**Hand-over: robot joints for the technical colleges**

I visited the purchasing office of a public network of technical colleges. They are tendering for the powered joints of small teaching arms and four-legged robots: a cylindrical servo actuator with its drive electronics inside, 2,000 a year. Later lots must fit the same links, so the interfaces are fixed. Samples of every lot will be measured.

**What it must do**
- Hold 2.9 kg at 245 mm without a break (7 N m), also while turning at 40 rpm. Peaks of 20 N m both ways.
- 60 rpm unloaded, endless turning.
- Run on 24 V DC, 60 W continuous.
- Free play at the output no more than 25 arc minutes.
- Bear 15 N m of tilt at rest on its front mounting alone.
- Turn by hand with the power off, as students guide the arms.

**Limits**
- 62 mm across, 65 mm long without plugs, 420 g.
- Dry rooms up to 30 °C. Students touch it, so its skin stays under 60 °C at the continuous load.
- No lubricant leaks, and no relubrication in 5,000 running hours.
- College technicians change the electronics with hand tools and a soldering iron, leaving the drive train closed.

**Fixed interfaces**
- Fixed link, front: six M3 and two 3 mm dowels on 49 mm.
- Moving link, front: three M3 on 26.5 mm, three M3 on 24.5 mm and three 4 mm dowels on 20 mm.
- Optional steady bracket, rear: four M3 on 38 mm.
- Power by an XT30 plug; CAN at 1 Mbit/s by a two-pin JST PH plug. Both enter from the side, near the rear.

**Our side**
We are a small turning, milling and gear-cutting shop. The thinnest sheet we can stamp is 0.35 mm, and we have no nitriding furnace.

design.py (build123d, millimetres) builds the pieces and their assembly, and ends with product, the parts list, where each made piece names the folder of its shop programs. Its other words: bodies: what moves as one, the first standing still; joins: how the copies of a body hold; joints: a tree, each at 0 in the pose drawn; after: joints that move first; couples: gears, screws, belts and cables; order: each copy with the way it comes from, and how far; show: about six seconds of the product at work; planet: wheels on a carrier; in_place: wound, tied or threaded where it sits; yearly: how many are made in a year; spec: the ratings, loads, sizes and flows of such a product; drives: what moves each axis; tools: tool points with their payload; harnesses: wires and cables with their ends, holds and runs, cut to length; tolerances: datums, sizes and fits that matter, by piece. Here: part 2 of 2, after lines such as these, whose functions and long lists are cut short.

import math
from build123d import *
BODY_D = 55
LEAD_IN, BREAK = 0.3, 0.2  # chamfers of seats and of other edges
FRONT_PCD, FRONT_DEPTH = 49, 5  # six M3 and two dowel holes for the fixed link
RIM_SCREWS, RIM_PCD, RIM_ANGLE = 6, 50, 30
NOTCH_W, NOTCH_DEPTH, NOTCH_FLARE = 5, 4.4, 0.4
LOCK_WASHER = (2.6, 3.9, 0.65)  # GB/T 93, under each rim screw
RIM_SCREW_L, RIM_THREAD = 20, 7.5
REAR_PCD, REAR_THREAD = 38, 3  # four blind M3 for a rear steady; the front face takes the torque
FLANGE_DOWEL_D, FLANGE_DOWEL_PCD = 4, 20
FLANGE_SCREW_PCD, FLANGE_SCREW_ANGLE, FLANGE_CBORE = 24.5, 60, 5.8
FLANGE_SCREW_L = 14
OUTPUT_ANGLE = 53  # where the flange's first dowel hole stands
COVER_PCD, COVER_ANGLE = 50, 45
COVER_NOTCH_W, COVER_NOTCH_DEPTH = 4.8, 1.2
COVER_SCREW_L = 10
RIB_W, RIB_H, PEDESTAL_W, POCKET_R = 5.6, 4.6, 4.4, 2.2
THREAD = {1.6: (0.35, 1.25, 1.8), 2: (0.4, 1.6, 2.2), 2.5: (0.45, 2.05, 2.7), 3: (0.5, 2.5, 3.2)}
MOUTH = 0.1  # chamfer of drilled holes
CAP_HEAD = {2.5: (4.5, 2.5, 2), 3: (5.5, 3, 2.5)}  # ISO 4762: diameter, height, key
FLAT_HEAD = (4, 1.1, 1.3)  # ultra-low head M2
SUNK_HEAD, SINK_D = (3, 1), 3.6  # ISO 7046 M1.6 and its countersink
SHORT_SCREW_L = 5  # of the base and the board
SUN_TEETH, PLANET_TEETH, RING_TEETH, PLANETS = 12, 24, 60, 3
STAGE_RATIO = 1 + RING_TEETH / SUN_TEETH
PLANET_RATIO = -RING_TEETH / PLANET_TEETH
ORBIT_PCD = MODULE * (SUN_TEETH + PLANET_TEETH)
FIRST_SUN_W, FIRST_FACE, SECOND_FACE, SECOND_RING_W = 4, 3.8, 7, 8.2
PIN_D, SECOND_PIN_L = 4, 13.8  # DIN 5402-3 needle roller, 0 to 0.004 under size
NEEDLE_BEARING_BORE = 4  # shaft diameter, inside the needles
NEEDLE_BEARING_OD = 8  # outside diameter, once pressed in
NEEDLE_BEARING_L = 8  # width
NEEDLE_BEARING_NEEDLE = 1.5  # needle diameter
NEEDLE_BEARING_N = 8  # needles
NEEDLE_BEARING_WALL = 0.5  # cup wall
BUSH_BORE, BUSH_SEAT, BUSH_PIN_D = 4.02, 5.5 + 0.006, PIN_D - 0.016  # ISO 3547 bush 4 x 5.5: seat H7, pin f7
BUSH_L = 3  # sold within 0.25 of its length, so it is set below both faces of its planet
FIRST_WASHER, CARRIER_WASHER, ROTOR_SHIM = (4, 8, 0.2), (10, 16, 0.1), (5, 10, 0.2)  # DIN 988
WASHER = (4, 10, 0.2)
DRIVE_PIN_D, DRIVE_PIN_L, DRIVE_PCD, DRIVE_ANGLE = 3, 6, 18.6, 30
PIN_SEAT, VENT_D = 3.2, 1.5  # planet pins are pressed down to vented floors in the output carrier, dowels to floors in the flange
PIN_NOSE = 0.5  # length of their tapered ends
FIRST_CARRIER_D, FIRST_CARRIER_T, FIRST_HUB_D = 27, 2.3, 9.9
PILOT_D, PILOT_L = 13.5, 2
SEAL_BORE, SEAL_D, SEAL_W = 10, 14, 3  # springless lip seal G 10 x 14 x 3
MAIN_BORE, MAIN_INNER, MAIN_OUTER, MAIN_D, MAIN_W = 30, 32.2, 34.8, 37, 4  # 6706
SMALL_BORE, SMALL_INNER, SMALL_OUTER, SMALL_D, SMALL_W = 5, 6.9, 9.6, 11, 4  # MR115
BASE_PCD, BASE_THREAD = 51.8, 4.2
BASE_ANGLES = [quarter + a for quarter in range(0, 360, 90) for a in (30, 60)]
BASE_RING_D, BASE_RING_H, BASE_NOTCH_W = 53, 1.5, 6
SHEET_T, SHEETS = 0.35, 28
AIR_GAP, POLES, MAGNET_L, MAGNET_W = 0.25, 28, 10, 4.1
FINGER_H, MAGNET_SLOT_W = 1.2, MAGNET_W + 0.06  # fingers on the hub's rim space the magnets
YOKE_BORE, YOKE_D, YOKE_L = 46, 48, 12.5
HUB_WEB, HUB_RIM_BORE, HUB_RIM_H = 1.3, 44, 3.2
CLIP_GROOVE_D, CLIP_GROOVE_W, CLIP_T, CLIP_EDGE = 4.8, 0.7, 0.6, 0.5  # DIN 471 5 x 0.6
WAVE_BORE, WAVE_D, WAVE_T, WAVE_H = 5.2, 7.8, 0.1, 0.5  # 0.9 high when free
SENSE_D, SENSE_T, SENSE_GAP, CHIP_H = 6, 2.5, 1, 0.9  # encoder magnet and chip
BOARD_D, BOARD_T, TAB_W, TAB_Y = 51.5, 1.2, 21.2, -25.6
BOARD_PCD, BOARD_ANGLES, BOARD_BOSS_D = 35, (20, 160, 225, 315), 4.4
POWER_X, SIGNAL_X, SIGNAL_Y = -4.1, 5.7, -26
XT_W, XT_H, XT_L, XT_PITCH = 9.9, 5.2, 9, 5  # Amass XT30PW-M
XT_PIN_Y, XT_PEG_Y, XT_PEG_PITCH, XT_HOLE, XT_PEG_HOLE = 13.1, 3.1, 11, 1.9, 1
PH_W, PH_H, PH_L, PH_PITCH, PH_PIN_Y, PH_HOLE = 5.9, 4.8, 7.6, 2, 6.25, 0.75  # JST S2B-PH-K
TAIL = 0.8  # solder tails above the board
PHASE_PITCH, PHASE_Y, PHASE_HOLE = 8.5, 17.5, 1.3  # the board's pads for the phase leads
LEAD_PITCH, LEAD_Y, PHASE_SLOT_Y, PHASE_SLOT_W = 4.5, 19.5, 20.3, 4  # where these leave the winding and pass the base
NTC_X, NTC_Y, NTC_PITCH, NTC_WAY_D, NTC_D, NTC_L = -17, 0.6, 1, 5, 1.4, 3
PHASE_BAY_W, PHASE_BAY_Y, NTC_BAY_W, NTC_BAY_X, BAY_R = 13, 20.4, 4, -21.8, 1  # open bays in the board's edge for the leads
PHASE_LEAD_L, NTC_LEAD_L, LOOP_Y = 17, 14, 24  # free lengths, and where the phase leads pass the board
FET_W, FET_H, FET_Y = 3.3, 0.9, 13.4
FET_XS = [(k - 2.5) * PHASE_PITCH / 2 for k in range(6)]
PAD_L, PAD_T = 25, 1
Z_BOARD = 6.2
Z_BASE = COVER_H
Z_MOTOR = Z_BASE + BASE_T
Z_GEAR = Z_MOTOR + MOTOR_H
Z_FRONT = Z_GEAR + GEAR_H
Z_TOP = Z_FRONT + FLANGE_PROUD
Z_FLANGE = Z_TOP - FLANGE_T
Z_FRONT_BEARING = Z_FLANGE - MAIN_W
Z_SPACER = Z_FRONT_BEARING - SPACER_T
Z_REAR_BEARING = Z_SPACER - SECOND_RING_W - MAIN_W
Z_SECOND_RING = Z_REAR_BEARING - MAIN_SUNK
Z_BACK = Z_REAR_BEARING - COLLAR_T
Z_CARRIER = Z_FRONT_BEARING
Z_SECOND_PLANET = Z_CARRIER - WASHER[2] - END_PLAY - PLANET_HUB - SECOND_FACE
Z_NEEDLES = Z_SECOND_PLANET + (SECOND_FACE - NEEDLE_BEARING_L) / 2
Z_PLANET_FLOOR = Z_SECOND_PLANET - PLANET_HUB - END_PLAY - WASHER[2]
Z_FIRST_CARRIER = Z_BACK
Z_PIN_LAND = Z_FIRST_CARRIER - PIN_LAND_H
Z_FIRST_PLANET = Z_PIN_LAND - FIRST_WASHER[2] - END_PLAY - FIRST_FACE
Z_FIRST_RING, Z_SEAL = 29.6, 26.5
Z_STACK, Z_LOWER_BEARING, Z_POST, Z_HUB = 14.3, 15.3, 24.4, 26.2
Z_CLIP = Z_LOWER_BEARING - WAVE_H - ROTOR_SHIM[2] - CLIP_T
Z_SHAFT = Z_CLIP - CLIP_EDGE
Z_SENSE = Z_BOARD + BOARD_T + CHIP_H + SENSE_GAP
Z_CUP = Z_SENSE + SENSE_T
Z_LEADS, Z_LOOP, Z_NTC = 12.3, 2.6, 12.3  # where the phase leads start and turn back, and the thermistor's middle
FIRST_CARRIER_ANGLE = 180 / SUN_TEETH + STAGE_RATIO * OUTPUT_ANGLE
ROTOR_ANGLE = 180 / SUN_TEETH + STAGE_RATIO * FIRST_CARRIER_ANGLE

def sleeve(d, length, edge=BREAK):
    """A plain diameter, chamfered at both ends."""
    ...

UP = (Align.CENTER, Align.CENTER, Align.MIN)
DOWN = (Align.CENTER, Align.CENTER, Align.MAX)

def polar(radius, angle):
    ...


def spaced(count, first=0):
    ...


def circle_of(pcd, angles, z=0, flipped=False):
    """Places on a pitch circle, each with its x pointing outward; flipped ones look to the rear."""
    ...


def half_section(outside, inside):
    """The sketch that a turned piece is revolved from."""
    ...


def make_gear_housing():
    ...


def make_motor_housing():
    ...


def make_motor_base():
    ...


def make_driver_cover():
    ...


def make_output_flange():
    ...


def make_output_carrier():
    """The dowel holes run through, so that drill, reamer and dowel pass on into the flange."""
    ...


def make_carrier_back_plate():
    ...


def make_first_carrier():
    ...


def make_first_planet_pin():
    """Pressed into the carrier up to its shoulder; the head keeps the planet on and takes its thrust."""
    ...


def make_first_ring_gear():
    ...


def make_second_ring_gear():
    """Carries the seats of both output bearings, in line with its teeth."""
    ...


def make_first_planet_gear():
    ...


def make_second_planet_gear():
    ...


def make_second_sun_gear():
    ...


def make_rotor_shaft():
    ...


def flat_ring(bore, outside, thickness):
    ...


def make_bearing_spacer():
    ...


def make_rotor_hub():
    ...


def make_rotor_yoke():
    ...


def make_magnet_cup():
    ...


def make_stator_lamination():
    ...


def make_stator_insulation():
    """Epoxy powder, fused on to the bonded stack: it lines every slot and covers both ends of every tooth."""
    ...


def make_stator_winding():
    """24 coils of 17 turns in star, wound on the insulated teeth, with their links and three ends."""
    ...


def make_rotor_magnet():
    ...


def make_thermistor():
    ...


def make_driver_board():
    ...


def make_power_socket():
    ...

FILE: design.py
def make_power_contact():
    tip = 0.3
    with BuildPart() as contact:
        with BuildSketch(Plane.XZ.offset(-tip)):
            with Locations((0, -XT_H / 2)):
                Circle(1)
        extrude(amount=tip - XT_PIN_Y - 1)
        fillet(contact.edges().filter_by(GeomType.CIRCLE).sort_by(Axis.Y)[0], 0.7)
        with Locations((0, tip, -XT_H / 2)):  # cross slits
            for lean in (45, -45):
                Box(0.16, 7, 3, rotation=(0, lean, 0), mode=Mode.SUBTRACT)
        with Locations((0, XT_PIN_Y, -XT_H / 2)):
            Cylinder(0.85, XT_H / 2 + BOARD_T + TAIL, align=UP)
    return contact.part


PH_PIN, PH_PIN_Z, PH_DEPTH = 0.5, -3.1, 5


def make_signal_socket():
    front = (Align.CENTER, Align.MIN, Align.MAX)
    with BuildPart() as socket:
        Box(PH_W, PH_L, PH_H, align=front)
        with Locations((0, 0, -0.4)):
            Box(PH_W - 1.1, PH_DEPTH, PH_H - 0.9, align=front, mode=Mode.SUBTRACT)
        with Locations((0, PH_DEPTH + 0.8, 0)):  # the tails bend behind the back wall
            Box(PH_W - 1.4, PH_L, PH_H, align=front, mode=Mode.SUBTRACT)
        with Locations((0, 0, 0.6 - PH_H)):  # keyway and latch notch
            Box(3.6, 1.6, 1, align=front, mode=Mode.SUBTRACT)
            Box(1, PH_DEPTH, 1, align=front, mode=Mode.SUBTRACT)
        with Locations((0, 1.2, -2.6)):  # side windows
            Box(PH_W, 2.4, 1, align=front, mode=Mode.SUBTRACT)
        with Locations((-1.95, 2.6, 0.6 - PH_H), (1.95, 2.6, 0.6 - PH_H)):  # latch windows
            Box(0.8, 2.4, 1, align=front, mode=Mode.SUBTRACT)
        with Locations((-PH_PITCH / 2, 0, PH_PIN_Z + PH_PIN / 2), (PH_PITCH / 2, 0, PH_PIN_Z + PH_PIN / 2)):
            Box(PH_PIN, PH_L, PH_PIN, align=front, mode=Mode.SUBTRACT)
    return socket.part


def make_signal_contact():
    with BuildPart() as contact:
        with Locations((0, PH_PIN_Y, PH_PIN_Z - PH_PIN / 2)):
            Box(PH_PIN, PH_DEPTH, PH_PIN, align=(Align.CENTER, Align.MAX, Align.MIN))
            Box(PH_PIN, PH_PIN, PH_PIN / 2 - PH_PIN_Z + BOARD_T + TAIL, align=UP)
        chamfer(contact.faces().sort_by(Axis.Y)[0].edges(), 0.12)
    return contact.part


def make_mosfet():
    with BuildPart() as mosfet:
        Box(FET_W, FET_W, FET_H, align=DOWN)
    return mosfet.part


def make_thermal_pad():
    with BuildPart() as pad:
        Box(PAD_L, PEDESTAL_W, PAD_T, align=UP)  # the MOSFETs press 0.3 into it
    return pad.part


# ---------------------------------------------------------------- standard parts
def socket_screw(size, length, head_d, head_h, key):
    with BuildPart() as screw:
        revolve(half_section([(size, -length, 0.12 * size), (size, 0), (head_d, 0), (head_d, head_h, 0.1 * size)],
                             [(0, -length), (0, head_h)]), Axis.Z)
        with BuildSketch(Plane.XY.offset(head_h)):
            RegularPolygon(key / 2, 6, major_radius=False)
        extrude(amount=-min(0.55 * size, head_h - 0.1), mode=Mode.SUBTRACT)
    return screw.part


def make_rim_screw():
    return socket_screw(2.5, RIM_SCREW_L, *CAP_HEAD[2.5])


def make_flange_screw():
    return socket_screw(3, FLANGE_SCREW_L, *CAP_HEAD[3])


def make_cover_screw():
    return socket_screw(2, COVER_SCREW_L, *FLAT_HEAD)


def make_board_screw():
    return socket_screw(2, SHORT_SCREW_L, *FLAT_HEAD)


def make_base_screw():
    head_d, head_h = SUNK_HEAD
    with BuildPart() as screw:
        revolve(half_section([(1.6, -SHORT_SCREW_L, BREAK), (1.6, -head_h), (head_d, (head_d - SINK_D) / 2), (head_d, 0)],
                             [(0, -SHORT_SCREW_L), (0, 0)]), Axis.Z)
        with PolarLocations(0, 2, angular_range=180):  # cross recess
            Box(1.6, 0.4, 0.7, align=DOWN, mode=Mode.SUBTRACT)
    return screw.part


def pin(d, length, nose=PIN_NOSE):
    with BuildPart() as dowel:
        revolve(half_section([(d - 2 * BREAK, 0), (d, nose), (d, length - nose), (d - 2 * BREAK, length)], [(0, 0), (0, length)]), Axis.Z)
    return dowel.part


def shim(bore, outside, thickness):
    return flat_ring(bore + 0.06, outside, thickness)


def inner_ring(bore, land, width):
    with BuildPart() as ring:
        revolve(half_section([(land, 0), (land, width)], sleeve(bore, width)), Axis.Z)
    return ring.part


def outer_ring(inner_land, land, outside, width):
    """The outer ring with the balls behind their two recessed seals."""
    lip = inner_land + 0.06
    with BuildPart() as ring:
        revolve(half_section(sleeve(outside, width),
                             [(land, 0), (land, BREAK), (lip, BREAK), (lip, width - BREAK), (land, width - BREAK), (land, width)]), Axis.Z)
    return ring.part


def make_needle_bearing_cup():
    with BuildPart() as cup:
        Cylinder(NEEDLE_BEARING_OD / 2, NEEDLE_BEARING_L)
        fillet(cup.edges().filter_by(GeomType.CIRCLE), 0.8 * NEEDLE_BEARING_WALL)  # drawn and rolled over
        Cylinder(NEEDLE_BEARING_OD / 2 - NEEDLE_BEARING_WALL, NEEDLE_BEARING_L - 2 * NEEDLE_BEARING_WALL, mode=Mode.SUBTRACT)
        Cylinder(NEEDLE_BEARING_BORE / 2 + 0.2 * NEEDLE_BEARING_NEEDLE, NEEDLE_BEARING_L, mode=Mode.SUBTRACT)  # the lips keep the cage in
    return Pos(0, 0, NEEDLE_BEARING_L / 2) * cup.part


def make_needle_bearing_needles():
    middle, room = (NEEDLE_BEARING_BORE + NEEDLE_BEARING_NEEDLE) / 2, NEEDLE_BEARING_L - 2 * NEEDLE_BEARING_WALL
    with BuildPart() as needles:
        Cylinder(middle + 0.25 * NEEDLE_BEARING_NEEDLE, room - 0.2)  # the cage
        Cylinder(middle - 0.2 * NEEDLE_BEARING_NEEDLE, room, mode=Mode.SUBTRACT)
        with PolarLocations(middle, NEEDLE_BEARING_N):
            Cylinder(NEEDLE_BEARING_NEEDLE / 2 - 0.01, room - 0.4 * NEEDLE_BEARING_NEEDLE - 0.6)
    return Pos(0, 0, NEEDLE_BEARING_L / 2) * needles.part


def make_planet_bush():
    with BuildPart() as bush:
        revolve(half_section(sleeve(BUSH_SEAT, BUSH_L), sleeve(BUSH_BORE, BUSH_L, MOUTH)), Axis.Z)
    return bush.part


def make_shaft_seal():
    """The lip faces the gears; it is sold narrower than its shaft, and drawn as fitted"""
    room = (SEAL_D - SEAL_BORE) / 2
    section = [(0.35, 0), (0.9, 0), (1, 0.1), (1, 1), (0.7, 1), (0.7, 0.3), (0.5, 0.3), (0.3, 0.85), (0.15, 0.85), (0, 0.7), (0, 0.65)]
    with BuildPart() as seal:
        with BuildSketch(Plane.XZ):
            Polygon(*[(SEAL_BORE / 2 + across * room, along * SEAL_W) for across, along in section], align=None)
        revolve(axis=Axis.Z)
    return seal.part


def make_lock_washer():
    ring = flat_ring(*LOCK_WASHER)
    with BuildPart() as washer:
        add(ring)
        Box(LOCK_WASHER[1], BREAK, LOCK_WASHER[1], rotation=(20, 0, 0), align=(Align.MAX, Align.CENTER, Align.CENTER), mode=Mode.SUBTRACT)
    return washer.part


def make_circlip():
    inner, band, lug, lug_w, gap = CLIP_GROOVE_D / 2, 1.1, 2.5, 1.7, 0.8
    across = (gap + lug_w) / 2
    with BuildPart() as clip:
        with BuildSketch():
            with Locations((0, 0.2 * band)):
                Circle(inner + 0.8 * band)
            with Locations((-across, -0.6 * inner), (across, -0.6 * inner)):
                Rectangle(lug_w, inner + lug, align=(Align.CENTER, Align.MAX))
            Circle(inner + lug, mode=Mode.INTERSECT)
            Circle(inner, mode=Mode.SUBTRACT)
            Rectangle(gap, inner + 2 * lug, align=(Align.CENTER, Align.MAX), mode=Mode.SUBTRACT)
            with Locations((-across, -inner - lug / 2), (across, -inner - lug / 2)):
                Circle(0.5, mode=Mode.SUBTRACT)  # for the pliers
        extrude(amount=CLIP_T)
    return clip.part


def make_wave_washer():
    wave = (WAVE_H - WAVE_T) / 2
    rims = [Edge.make_spline([(*polar(d / 2, a), wave + wave * math.cos(math.radians(3 * a))) for a in spaced(36)], periodic=True)
            for d in (WAVE_BORE, WAVE_D)]
    with BuildPart() as washer:
        extrude(Face.make_surface_from_curves(*rims), amount=WAVE_T, dir=(0, 0, 1))
    return washer.part


# ---------------------------------------------------------------- assembly
def level(z, angle=0):
    return Location((0, 0, z), (0, 0, angle))


def on_pins(carrier_angle, z):
    return circle_of(ORBIT_PCD, spaced(PLANETS, carrier_angle), z)


def in_mesh(carrier_angle, z):
    """The planets, each rolled along the ring to its place."""
    return [place * Rot(0, 0, PLANET_RATIO * a) for place, a in zip(on_pins(carrier_angle, z), spaced(PLANETS, carrier_angle))]


if __name__ == "__main__":
    main_inner, main_outer = inner_ring(MAIN_BORE, MAIN_INNER, MAIN_W), outer_ring(MAIN_INNER, MAIN_OUTER, MAIN_D, MAIN_W)
    small_inner, small_outer = inner_ring(SMALL_BORE, SMALL_INNER, SMALL_W), outer_ring(SMALL_INNER, SMALL_OUTER, SMALL_D, SMALL_W)
    rim_screw, flange_screw, cover_screw = make_rim_screw(), make_flange_screw(), make_cover_screw()
    board_screw, base_screw = make_board_screw(), make_base_screw()
    first_planet, second_planet = make_first_planet_gear(), make_second_planet_gear()
    first_pin, second_pin, drive_pin = make_first_planet_pin(), pin(PIN_D, SECOND_PIN_L), pin(DRIVE_PIN_D, DRIVE_PIN_L)
    first_washer, washer, lock_washer = shim(*FIRST_WASHER), shim(*WASHER), make_lock_washer()
    needle_cup, needles, planet_bush = make_needle_bearing_cup(), make_needle_bearing_needles(), make_planet_bush()
    lamination, magnet = make_stator_lamination(), make_rotor_magnet()
    power_contact, signal_contact, mosfet = make_power_contact(), make_signal_contact(), make_mosfet()

    assembly = Compound(children=[
        level(Z_GEAR) * make_gear_housing(),  # Gear housing-1
        level(Z_MOTOR) * make_motor_housing(),  # Motor housing-1
        level(Z_BASE) * make_motor_base(),  # Motor base-1
        level(0) * make_driver_cover(),  # Driver cover-1
        *[p * rim_screw for p in circle_of(RIM_PCD, spaced(RIM_SCREWS, RIM_ANGLE), Z_FRONT - NOTCH_DEPTH + LOCK_WASHER[2])],  # Rim screw
        *[p * lock_washer for p in circle_of(RIM_PCD, spaced(RIM_SCREWS, RIM_ANGLE), Z_FRONT - NOTCH_DEPTH)],  # Lock washer
        *[p * base_screw for p in circle_of(BASE_PCD, BASE_ANGLES, Z_BASE, flipped=True)],  # Base screw
        *[p * cover_screw for p in circle_of(COVER_PCD, spaced(4, COVER_ANGLE), COVER_NOTCH_DEPTH, flipped=True)],  # Cover screw

        level(Z_FLANGE, OUTPUT_ANGLE) * make_output_flange(),  # Output flange-1
        level(Z_CARRIER, OUTPUT_ANGLE) * make_output_carrier(),  # Output carrier-1
        level(Z_BACK, OUTPUT_ANGLE) * make_carrier_back_plate(),  # Carrier back plate-1
        *[p * flange_screw for p in circle_of(FLANGE_SCREW_PCD, spaced(PLANETS, OUTPUT_ANGLE + FLANGE_SCREW_ANGLE), Z_TOP - CAP_HEAD[3][1])],  # Flange screw
        *[p * drive_pin for p in circle_of(DRIVE_PCD, spaced(PLANETS, OUTPUT_ANGLE + DRIVE_ANGLE), Z_FLANGE + PIN_SEAT - DRIVE_PIN_L)],  # Flange dowel
        *[level(z) * main_inner for z in (Z_FRONT_BEARING, Z_REAR_BEARING)],  # Output bearing inner ring
        *[level(z) * main_outer for z in (Z_FRONT_BEARING, Z_REAR_BEARING)],  # Output bearing outer ring
        level(Z_SPACER) * make_bearing_spacer(),  # Bearing spacer-1

        level(Z_SECOND_RING) * make_second_ring_gear(),  # Second ring gear-1
        Location((0, 0, Z_SECOND_RING), (180, 0, 0)) * make_first_ring_gear(),  # First ring gear-1
        *[p * second_planet for p in in_mesh(OUTPUT_ANGLE, Z_SECOND_PLANET)],  # Second planet gear
        *[p * needle_cup for p in on_pins(OUTPUT_ANGLE, Z_NEEDLES)],  # Needle bearing cup
        *[p * needles for p in on_pins(OUTPUT_ANGLE, Z_NEEDLES)],  # Needle bearing needles
        *[p * second_pin for p in on_pins(OUTPUT_ANGLE, Z_CARRIER + PIN_SEAT - SECOND_PIN_L)],  # Second planet pin
        *[p * washer for z in (Z_PLANET_FLOOR, Z_CARRIER - WASHER[2]) for p in on_pins(OUTPUT_ANGLE, z)],  # Second planet washer
        level(Z_FIRST_CARRIER, FIRST_CARRIER_ANGLE) * make_second_sun_gear(),  # Second sun gear-1
        level(Z_FLANGE - PILOT_L) * small_inner,  # Pilot bearing inner ring-1
        level(Z_FLANGE - PILOT_L) * small_outer,  # Pilot bearing outer ring-1

        level(Z_FIRST_CARRIER, FIRST_CARRIER_ANGLE) * make_first_carrier(),  # First carrier-1
        level(Z_FIRST_CARRIER + FIRST_CARRIER_T) * shim(*CARRIER_WASHER),  # Carrier washer-1
        *[p * first_planet for p in in_mesh(FIRST_CARRIER_ANGLE, Z_FIRST_PLANET)],  # First planet gear
        *[p * planet_bush for p in on_pins(FIRST_CARRIER_ANGLE, Z_FIRST_PLANET + (FIRST_FACE - BUSH_L) / 2)],  # Planet bush
        *[p * first_pin for p in on_pins(FIRST_CARRIER_ANGLE, Z_PIN_LAND)],  # First planet pin
        *[p * first_washer for p in on_pins(FIRST_CARRIER_ANGLE, Z_PIN_LAND - FIRST_WASHER[2])],  # First planet washer
        level(Z_SEAL) * make_shaft_seal(),  # Shaft seal-1

        level(Z_SHAFT, ROTOR_ANGLE) * make_rotor_shaft(),  # Rotor shaft-1
        level(Z_HUB, ROTOR_ANGLE) * make_rotor_hub(),  # Rotor hub-1
        level(Z_HUB - YOKE_L) * make_rotor_yoke(),  # Rotor yoke-1
        *[level(Z_HUB - HUB_RIM_H + FINGER_H - MAGNET_L, a) * magnet for a in spaced(POLES, ROTOR_ANGLE)],  # Rotor magnet
        *[level(z) * small_inner for z in (Z_POST - SMALL_W, Z_LOWER_BEARING)],  # Rotor bearing inner ring
        *[level(z) * small_outer for z in (Z_POST - SMALL_W, Z_LOWER_BEARING)],  # Rotor bearing outer ring
        level(Z_LOWER_BEARING - WAVE_H) * make_wave_washer(),  # Wave washer-1
        level(Z_CLIP + CLIP_T) * shim(*ROTOR_SHIM),  # Rotor shim-1
        level(Z_CLIP) * make_circlip(),  # Circlip-1
        level(Z_CUP) * make_magnet_cup(),  # Magnet cup-1
        level(Z_SENSE) * pin(SENSE_D, SENSE_T, BREAK),  # Encoder magnet-1
        *[level(Z_STACK + k * SHEET_T) * lamination for k in range(SHEETS)],  # Stator lamination
        level(Z_STACK) * make_stator_insulation(),  # Stator insulation-1
        level(Z_STACK) * make_stator_winding(),  # Stator winding-1
        Location((NTC_X, NTC_Y, Z_NTC)) * make_thermistor(),  # Thermistor-1

        level(Z_BOARD) * make_driver_board(),  # Driver board-1
        *[p * board_screw for p in circle_of(BOARD_PCD, BOARD_ANGLES, Z_BOARD, flipped=True)],  # Board screw
        Location((POWER_X, TAB_Y, Z_BOARD)) * make_power_socket(),  # Power socket-1
        *[Location((POWER_X + k * XT_PITCH / 2, TAB_Y, Z_BOARD)) * power_contact for k in (-1, 1)],  # Power contact
        Location((SIGNAL_X, SIGNAL_Y, Z_BOARD)) * make_signal_socket(),  # Signal socket-1
        *[Location((SIGNAL_X + k * PH_PITCH / 2, SIGNAL_Y, Z_BOARD)) * signal_contact for k in (-1, 1)],  # Signal contact
        *[Location((x, FET_Y, Z_BOARD)) * mosfet for x in FET_XS],  # MOSFET
        Location((0, FET_Y, RIB_H)) * make_thermal_pad(),  # Thermal pad-1
    ])


# ---------------------------------------------------------------- product
def copies(name, last, first=1):
    return [f"{name}-{k}" for k in range(first, last + 1)]


def made(name, material, finish):
    return {name: {"folder": name.lower().replace(" ", "_"), "material": material, "finish": finish}}


def bought(name, sold_as, material, finish, grams, **more):
    return {name: {"bought": sold_as, "material": material, "finish": finish, "grams": grams, **more}}


def bearing(name, sold_as, inner_grams, outer_grams):
    return (bought(f"{name} inner ring", sold_as, "bearing steel", "ground steel", inner_grams)
            | bought(f"{name} outer ring", sold_as, "bearing steel", "ground steel", outer_grams))


def rings(name, k):
    return [f"{name} inner ring-{k}", f"{name} outer ring-{k}"]


def needle_bearing(k):
    return [f"Needle bearing cup-{k}", f"Needle bearing needles-{k}"]


def male(size, length, start=0):
    return [{"male": True, "d": size, "pitch": THREAD[size][0], "from": [0, 0, -start], "to": [0, 0, -length]}]


def hinge(name, on, z, xy=(0, 0)):
    return {"name": name, "type": "hinge", "on": on, "moves": name, "at": [*xy, z], "axis": [0, 0, 1]}


def from_front(*names, travel=30):
    return {"put": list(names), "from": [0, 0, 1], "travel": travel}


def from_rear(*names, travel=30):
    return {"put": list(names), "from": [0, 0, -1], "travel": travel}


EACH_PLANET = range(1, PLANETS + 1)
BLACK = "black anodised"
XT30, JST_PH = "Amass XT30PW-M socket, 2 pins, 15 A", "JST PH socket S2B-PH-K, 2 pins, 2 A"
MR115, HK0408 = "ball bearing MR115-ZZ, 5 x 11 x 4", "drawn cup needle bearing HK0408, 4 x 8 x 8"

product = {
    "name": "Robot joint servo actuator, 55 mm, planetary 36:1",
    "yearly": 2000,
    "pieces": {
        **made("Gear housing", "aluminium 6061-T6", BLACK),
        **made("Motor housing", "aluminium 6061-T6", BLACK),
        **made("Driver cover", "aluminium 6061-T6", BLACK),
        **made("Motor base", "aluminium 7075-T6", "aluminium"),
        **made("Output flange", "aluminium 7075-T6", "aluminium"),
        **made("Output carrier", "aluminium 7075-T6", "aluminium"),
        **made("Carrier back plate", "aluminium 7075-T6", "aluminium"),
        **made("First carrier", "alloy steel 42CrMo4", "steel"),
        **made("First ring gear", "alloy steel 42CrMo4", "steel"),
        **made("Second ring gear", "alloy steel 42CrMo4", "steel"),
        **made("First planet gear", "case-hardening steel 16MnCr5", "steel"),
        **made("Second planet gear", "case-hardening steel 16MnCr5", "steel"),
        **made("First planet pin", "bearing steel 100Cr6", "ground steel"),
        **made("Second sun gear", "case-hardening steel 16MnCr5", "steel"),
        **made("Rotor shaft", "case-hardening steel 16MnCr5", "steel"),
        **made("Bearing spacer", "stainless steel 304", "stainless steel"),
        **made("Rotor hub", "aluminium 7075-T6", "aluminium"),
        **made("Rotor yoke", "mild steel S235", "nickel"),
        **made("Magnet cup", "brass C360", "brass"),
        **made("Stator lamination", "electrical steel M270-35A", "steel"),
        **made("Driver board", "FR4", "black plastic"),
        "Rim screw": {"bought": f"ISO4762 M2.5x{RIM_SCREW_L}", "finish": "blackened steel"},
        "Flange screw": {"bought": f"ISO4762 M3x{FLANGE_SCREW_L}", "finish": "stainless steel"},
        **bought("Lock washer", "spring lock washer M2.5, GB/T 93, 2.6 x 3.9 x 0.65", "spring steel", "blackened steel", 0.03),
        **bought("Base screw", "countersunk screw M1.6 x 5, DIN 965", "steel", "blackened steel", 0.09, threads=male(1.6, SHORT_SCREW_L, SUNK_HEAD[1])),
        **bought("Cover screw", "ultra-low head socket screw M2 x 10", "stainless steel", "stainless steel", 0.28, threads=male(2, COVER_SCREW_L)),
        **bought("Board screw", "ultra-low head socket screw M2 x 5", "stainless steel", "stainless steel", 0.17, threads=male(2, SHORT_SCREW_L)),
        **bought("Flange dowel", "hardened dowel pin 3 m6 x 6, steel", "hardened steel, 60 HRC", "ground steel", 0.33),
        **bought("Second planet pin", "needle roller pin 4 x 13.8 G2, 0 to -0.004, DIN 5402-3", "hardened steel, 60 HRC", "ground steel", 1.36),
        **bought("First planet washer", "shim ring 4 x 8 x 0.2, steel, DIN 988", "steel strip, cold rolled", "steel", 0.06),
        **bought("Second planet washer", "shim washer 4 x 10 x 0.2, hardened", "spring steel strip", "steel", 0.1),
        **bought("Carrier washer", "shim ring 10 x 16 x 0.1, steel, DIN 988", "steel strip, cold rolled", "steel", 0.1),
        **bought("Rotor shim", "shim ring 5 x 10 x 0.2, steel, DIN 988", "steel strip, cold rolled", "steel", 0.09),
        **bought("Needle bearing cup", HK0408, "case-hardened sheet steel", "bright steel", 0.88),
        **bought("Needle bearing needles", HK0408, "bearing steel 100Cr6 needles in a steel cage", "bright steel", 0.72),
        **bought("Shaft seal", "rotary shaft seal G 10 x 14 x 3, single lip, NBR", "rubber NBR", "black rubber", 0.5),
        **bought("Planet bush", "wrapped composite bush 4 x 5.5 x 3", "mild steel strip with sintered bronze and PTFE lining", "bronze", 0.26),
        **bearing("Output bearing", "sealed thin section ball bearing 6706-2RS C3, 30 x 37 x 4", 2.8, 4.8),
        **bearing("Rotor bearing", MR115, 0.4, 1.1),
        **bearing("Pilot bearing", "rubber-sealed ball bearing MR115-2RS, 5 x 11 x 4", 0.4, 1.1),
        **bought("Wave washer", "wave spring washer 5.2 x 7.8 x 0.1, free height 0.9, 10 N", "spring steel", "bright steel", 0.02, flexible=True),
        **bought("Circlip", "shaft circlip DIN 471 5 x 0.6, groove 4.8 x 0.7", "spring steel", "blackened spring steel", 0.09, flexible=True),
        **bought("Rotor magnet", "arc magnet N42SH, 10 x 4.1 x 1.25", "neodymium", "nickel", 0.38),
        **bought("Encoder magnet", "disc magnet N35H 6 x 2.5, diametrically magnetised", "neodymium", "nickel", 0.53),
        **bought("Stator insulation", "epoxy resin powder for slot insulation, class 180", "epoxy resin", "#2f7d4f plastic", 1.4),
        **bought("Stator winding", "enamelled copper wire 0.475, class 180, for a three-phase motor winding, 24 V 2.8 A", "copper", "copper", 19),
        **bought("Thermistor", "NTC bead thermistor 10 k, with leads", "epoxy", "black plastic", 0.02),
        **bought("Power socket", XT30, "nylon", "#f5a623 plastic", 0.4),
        **bought("Power contact", XT30, "brass", "gold", 0.4),
        **bought("Signal socket", JST_PH, "nylon", "#f1eee2 plastic", 0.1),
        **bought("Signal contact", JST_PH, "brass", "tin", 0.02),
        **bought("MOSFET", "MOSFET CSD18543Q3A, 60 V, 8.5 milliohm, 3.3 x 3.3", "epoxy", "black plastic", 0.03),
        **bought("Thermal pad", "thermal gap pad 25 x 4.4 x 1, 5 W/mK, adhesive on one side", "silicone", "#7fa8c9 rubber", 0.33),
    },
    # Needles ride with their planets, balls with their outer rings and loose washers with their carriers
    "bodies": {
        "housing": ["Gear housing-1"],
        "output": ["Output flange-1", "Output carrier-1", "Carrier back plate-1", "Pilot bearing outer ring-1",
                   *copies("Flange screw", PLANETS), *copies("Flange dowel", PLANETS), *copies("Output bearing inner ring", 2),
                   *copies("Second planet pin", PLANETS), *copies("Second planet washer", 2 * PLANETS)],
        "first carrier": ["First carrier-1", "Second sun gear-1", "Pilot bearing inner ring-1", "Carrier washer-1",
                          *copies("First planet pin", PLANETS), *copies("First planet washer", PLANETS)],
        "rotor": ["Rotor shaft-1", "Rotor hub-1", "Rotor yoke-1", *copies("Rotor magnet", POLES), *copies("Rotor bearing inner ring", 2),
                  "Wave washer-1", "Rotor shim-1", "Circlip-1", "Magnet cup-1", "Encoder magnet-1"],
        **{f"second planet {k}": [f"Second planet gear-{k}", *needle_bearing(k)] for k in EACH_PLANET},
        **{f"first planet {k}": [f"First planet gear-{k}", f"Planet bush-{k}"] for k in EACH_PLANET},
    },
    # Every screw goes in with medium thread locker. The inner rings of the output and rotor bearings slide under their preload.
    # The rim screws, at 0.5 N m, clamp both ring gears end to end between the housings with 6 kN; the lugs key them.
    "joins": [
        ["Second ring gear-1", "Gear housing-1", "glue"],  # retaining compound fills the play, as a press fit would close the bearing seats
        *[[c, "Second ring gear-1", "press"] for c in copies("Output bearing outer ring", 2)],
        ["Shaft seal-1", "Motor housing-1", "press"],
        ["Pilot bearing outer ring-1", "Output flange-1", "glue"],
        ["Pilot bearing inner ring-1", "Second sun gear-1", "press"],
        ["Second sun gear-1", "First carrier-1", "press"],
        *[[c, plate, "press"] for c in copies("Second planet pin", PLANETS) for plate in ("Output carrier-1", "Carrier back plate-1")],
        *[[c, plate, "press"] for c in copies("Flange dowel", PLANETS) for plate in ("Output carrier-1", "Output flange-1")],
        *[[c, "First carrier-1", "press"] for c in copies("First planet pin", PLANETS)],
        *[[f"Planet bush-{k}", f"First planet gear-{k}", "press"] for k in EACH_PLANET],  # sold oversize, drawn as fitted
        *[[f"Needle bearing cup-{k}", f"Second planet gear-{k}", "press"] for k in EACH_PLANET],
        ["Rotor shaft-1", "Rotor hub-1", "press"],
        ["Rotor yoke-1", "Rotor hub-1", "glue"],
        ["Magnet cup-1", "Rotor shaft-1", "glue"],
        ["Encoder magnet-1", "Magnet cup-1", "glue"],
        *[[c, "Rotor yoke-1", "glue"] for c in copies("Rotor magnet", POLES)],
        *[[c, "Motor base-1", "press"] for c in copies("Rotor bearing outer ring", 2)],
        *[[f"Stator lamination-{k}", f"Stator lamination-{k + 1}", "glue"] for k in range(1, SHEETS)],  # the strip's bonding varnish
        *[[c, "Motor base-1", "glue"] for c in copies("Stator lamination", SHEETS)],  # the finished stator, along its whole bore
        ["Stator insulation-1", "Stator lamination-1", "glue"],  # fused to the whole stack
        ["Stator winding-1", "Stator insulation-1", "glue"],  # varnished
        ["Thermistor-1", "Stator winding-1", "glue"],
        *[[c, "Driver board-1", "solder"] for c in copies("Power contact", 2) + copies("Signal contact", 2) + copies("MOSFET", 6)],
        ["Thermal pad-1", "Driver cover-1", "glue"],
    ],
    # Dowels and planet pins are tight at both ends, so that reversing torque finds no play. Their holes are drilled and reamed
    # in the bolted set: through the carrier into the flange, and through the back plate into the carrier.
    # The three pieces stay together; each bears the set's number beside the same screw hole, on a hidden face.
    "tolerances": {"together": [["Output flange", "Output carrier"], ["Output carrier", "Carrier back plate"]]},

    "joints": [
        hinge("output", "housing", Z_FLANGE),
        hinge("first carrier", "housing", Z_FIRST_CARRIER),
        hinge("rotor", "housing", Z_POST),
        *[hinge(f"second planet {k}", "output", Z_SECOND_PLANET, polar(ORBIT_PCD / 2, a)) for k, a in zip(EACH_PLANET, spaced(PLANETS, OUTPUT_ANGLE))],
        *[hinge(f"first planet {k}", "first carrier", Z_FIRST_PLANET, polar(ORBIT_PCD / 2, a)) for k, a in zip(EACH_PLANET, spaced(PLANETS, FIRST_CARRIER_ANGLE))],
    ],
    "couples": [
        *[{"follows": f"second planet {k}", "drive": "output", "ratio": PLANET_RATIO, "planet": True,
           "between": [f"Second planet gear-{k}", "Second ring gear-1"]} for k in EACH_PLANET],
        {"follows": "first carrier", "drive": "output", "ratio": STAGE_RATIO, "planet": True, "between": ["Second sun gear-1", "Second planet gear-1"]},
        *[{"follows": f"first planet {k}", "drive": "first carrier", "ratio": PLANET_RATIO, "planet": True,
           "between": [f"First planet gear-{k}", "First ring gear-1"]} for k in EACH_PLANET],
        {"follows": "rotor", "drive": "first carrier", "ratio": STAGE_RATIO, "planet": True, "between": ["Rotor shaft-1", "First planet gear-1"]},
    ],
    # 136 turns a phase at 1.8 T in the teeth give about 0.082 N m/A and, before friction at 24 V, 2420 rpm: 67 rpm at the flange.
    # Times 36 x 0.85, that is 7 N m at 2.8 A and 20 N m at 8.0 A. Without power the joint can be driven back.
    "drives": [{"joint": "output", "by": ["Stator winding-1", "Rotor yoke-1"], "rated": 7, "peak": 20, "speed": 360, "brake": False}],
    "tools": [{"on": "Output flange-1", "at": [0, 0, Z_TOP], "payload_kg": 2.9}],
    # +24V: from the robot through the XT30 socket J1, 2.5 A rated and under 8 A at peak; fuse and stop button are the robot's.
    # +3V3: from the step-down converter U3, 0.15 A, for controller U1, encoder U4 and CAN transceiver U5 (JST PH socket J2).
    # Motor: half bridges Q1 to Q6 under gate driver U2, by three phase leads on J3. Thermistor: controller input, by two leads on J4.
    # The phase leads pass the board in an open bay and loop on to its rear face, where they are soldered in plain view.
    # With the thermistor unplugged, the board swings open on these loops, clear of the base screws and the encoder magnet.
    # Braking current goes back to the robot's supply. If that is cut or can't take it, U1 closes the three lower MOSFETs at 28 V,
    # under the surge diode's knee, and the winding takes the energy: the rated load then sinks at about 5 rpm.
    # The encoder repeats every 10 degrees of the flange, so the robot homes the joint on its link's stop, at low current.
    "harnesses": [
        *[{"name": f"Phase {phase} lead", "after": "@driver",
           "ends": {"winding": {"on": "Stator winding-1", "by": "lead", "at": [side * LEAD_PITCH, LEAD_Y, Z_LEADS], "out": [0, 1, -2]},
                    "bridge": {"board": "Driver board-1", "ref": "J3", "out": [0, 0, -1]}},
           "runs": [["winding", PHASE_LEAD_L, [side * LEAD_PITCH, LOOP_Y, Z_BOARD],
                     [side * (LEAD_PITCH + PHASE_PITCH) / 2, PHASE_BAY_Y, Z_LOOP], "bridge"]],
           "wires": [[f"PHASE_{phase}", "winding.1", f"bridge.{side + 2}", f"AWG22 PTFE {colour}", 2.8]]}
          for side, phase, colour in zip((-1, 0, 1), "ABC", ("red", "yellow", "black"))],
        {"name": "Thermistor leads", "after": "@driver",
         "ends": {"bead": {"on": "Thermistor-1", "by": "lead", "at": [NTC_X, NTC_Y, Z_NTC - NTC_D / 2], "out": [0, 0, -1], "row": [0, 1, 0], "pitch": NTC_PITCH},
                  "input": {"board": "Driver board-1", "ref": "J4"}},
         "runs": [["bead", NTC_LEAD_L, [NTC_BAY_X + 1, NTC_Y, Z_BASE - BASE_RING_H], [NTC_BAY_X - 2, NTC_Y, Z_BOARD], "input"]],
         "wires": [[net, f"bead.{k}", f"input.{k}", "AWG30 PTFE white", 0.001] for k, net in enumerate(("T_WINDING", "GND"), 1)]},
    ],
    # Lubricant: 2.5 g of synthetic EP gear grease, NLGI 2, for life. The seals of the front and pilot bearings and the shaft seal keep it in.
    "order": [
        *[{"group": f"needle planet {k}", "steps": [{"put": [f"Second planet gear-{k}"]}, from_front(*needle_bearing(k))]} for k in EACH_PLANET],
        *[{"group": f"bushed planet {k}", "steps": [
            {"put": [f"First planet gear-{k}"]},
            from_front(f"Planet bush-{k}"),  # a stepped mandrel sets it in the middle
            from_rear(f"First planet pin-{k}"),
            from_front(f"First planet washer-{k}")]} for k in EACH_PLANET],
        {"group": "first stage", "steps": [
            {"put": ["First carrier-1"]},
            from_front("Second sun gear-1"),
            *[from_rear(f"@bushed planet {k}") for k in EACH_PLANET],
            from_front("Carrier washer-1")]},  # stuck on with grease
        {"group": "output ring", "steps": [
            {"put": ["Second ring gear-1"]},
            from_front("Bearing spacer-1"),  # picked after gauging both bearings, the ring gear and the carrier
            from_front(*rings("Output bearing", 1))]},
        {"group": "gear train", "steps": [
            {"put": ["Output flange-1"]},
            from_rear(*rings("Pilot bearing", 1)),
            from_rear("Output carrier-1"),  # of the flange's set; pins of the nest clock it by its screw holes
            from_rear(*copies("Flange dowel", PLANETS)),
            from_rear(*copies("Second planet pin", PLANETS)),
            from_rear("@output ring"),
            from_rear(*copies("Second planet washer", 2 * PLANETS, PLANETS + 1)),
            *[from_rear(f"@needle planet {k}") for k in EACH_PLANET],  # 1.5 g of grease in needles and teeth
            from_rear(*copies("Second planet washer", PLANETS)),
            from_rear(*rings("Output bearing", 2)),  # the ring gear stands on a tube for this press
            from_rear("Carrier back plate-1"),  # of the same set, number over number
            from_front(*copies("Flange screw", PLANETS)),
            from_rear("@first stage")]},  # an anvil in the flange's bore backs the pilot bearing
        {"group": "rotor", "steps": [
            {"put": ["Rotor hub-1"]},
            from_front("Rotor shaft-1"),
            from_rear("Rotor yoke-1"),
            from_rear(*copies("Rotor magnet", POLES))]},  # north and south in turn; cured, then balanced to G6.3
        {"group": "stator", "steps": [
            {"put": ["Stator lamination-1"]},
            *[from_front(c) for c in copies("Stator lamination", SHEETS, 2)],  # stacked on a keyed mandrel, and baked under pressure
            {"put": ["Stator insulation-1"], "in_place": "poured"},
            {"put": ["Stator winding-1"], "in_place": "wound"},  # by flyer; then spliced to its leads, varnished and flash tested
            from_rear("Thermistor-1")]},
        {"group": "motor", "steps": [
            {"put": ["Motor base-1"]},
            from_front(*rings("Rotor bearing", 1)),
            from_rear(*rings("Rotor bearing", 2)),
            from_front("@stator"),
            from_front("@rotor"),
            from_rear("Wave washer-1"),
            from_rear("Rotor shim-1"),
            from_rear("Circlip-1"),
            from_rear("Magnet cup-1"),
            from_rear("Encoder magnet-1")]},
        {"group": "sealed housing", "steps": [{"put": ["Motor housing-1"]}, from_front("Shaft seal-1")]},
        {"group": "driver", "steps": [
            {"put": ["Driver board-1"]},
            from_rear(*copies("MOSFET", 6)),
            from_rear("Power socket-1", *copies("Power contact", 2)),
            from_rear("Signal socket-1", *copies("Signal contact", 2))]},
        {"group": "cover", "steps": [{"put": ["Driver cover-1"]}, from_front("Thermal pad-1")]},
        {"put": ["Gear housing-1"]},
        from_rear("@gear train"),
        from_rear("First ring gear-1"),  # 1 g of grease in the teeth and on the seal's lip
        from_rear("@sealed housing"),
        from_front(*copies("Lock washer", RIM_SCREWS)),
        from_front(*copies("Rim screw", RIM_SCREWS)),
        from_rear("@motor"),  # in a guide; the ring has timed the planets, so turning the flange brings the sun into mesh
        from_rear(*copies("Base screw", len(BASE_ANGLES))),
        from_rear("@driver"),
        from_rear(*copies("Board screw", len(BOARD_ANGLES))),
        from_rear("@cover"),
        from_rear(*copies("Cover screw", 4)),
    ],
    "show": [{"move": {"output": 90}, "seconds": 1.2}, {"move": {"output": -90}, "seconds": 1.8},
             {"move": {"output": 360}, "seconds": 3}],
    "spec": {"size": [BODY_D, BODY_D, Z_TOP], "grams": 350, "volts": 24, "watts": 60,
             "loads": [{"joint": "output", "newton_metres": 20}],
             "mates": [["Gear housing-1", f"PCD {FRONT_PCD}"], ["Output flange-1", f"PCD {FLANGE_DOWEL_PCD}"], ["Driver cover-1", f"PCD {REAR_PCD}"]]},
}
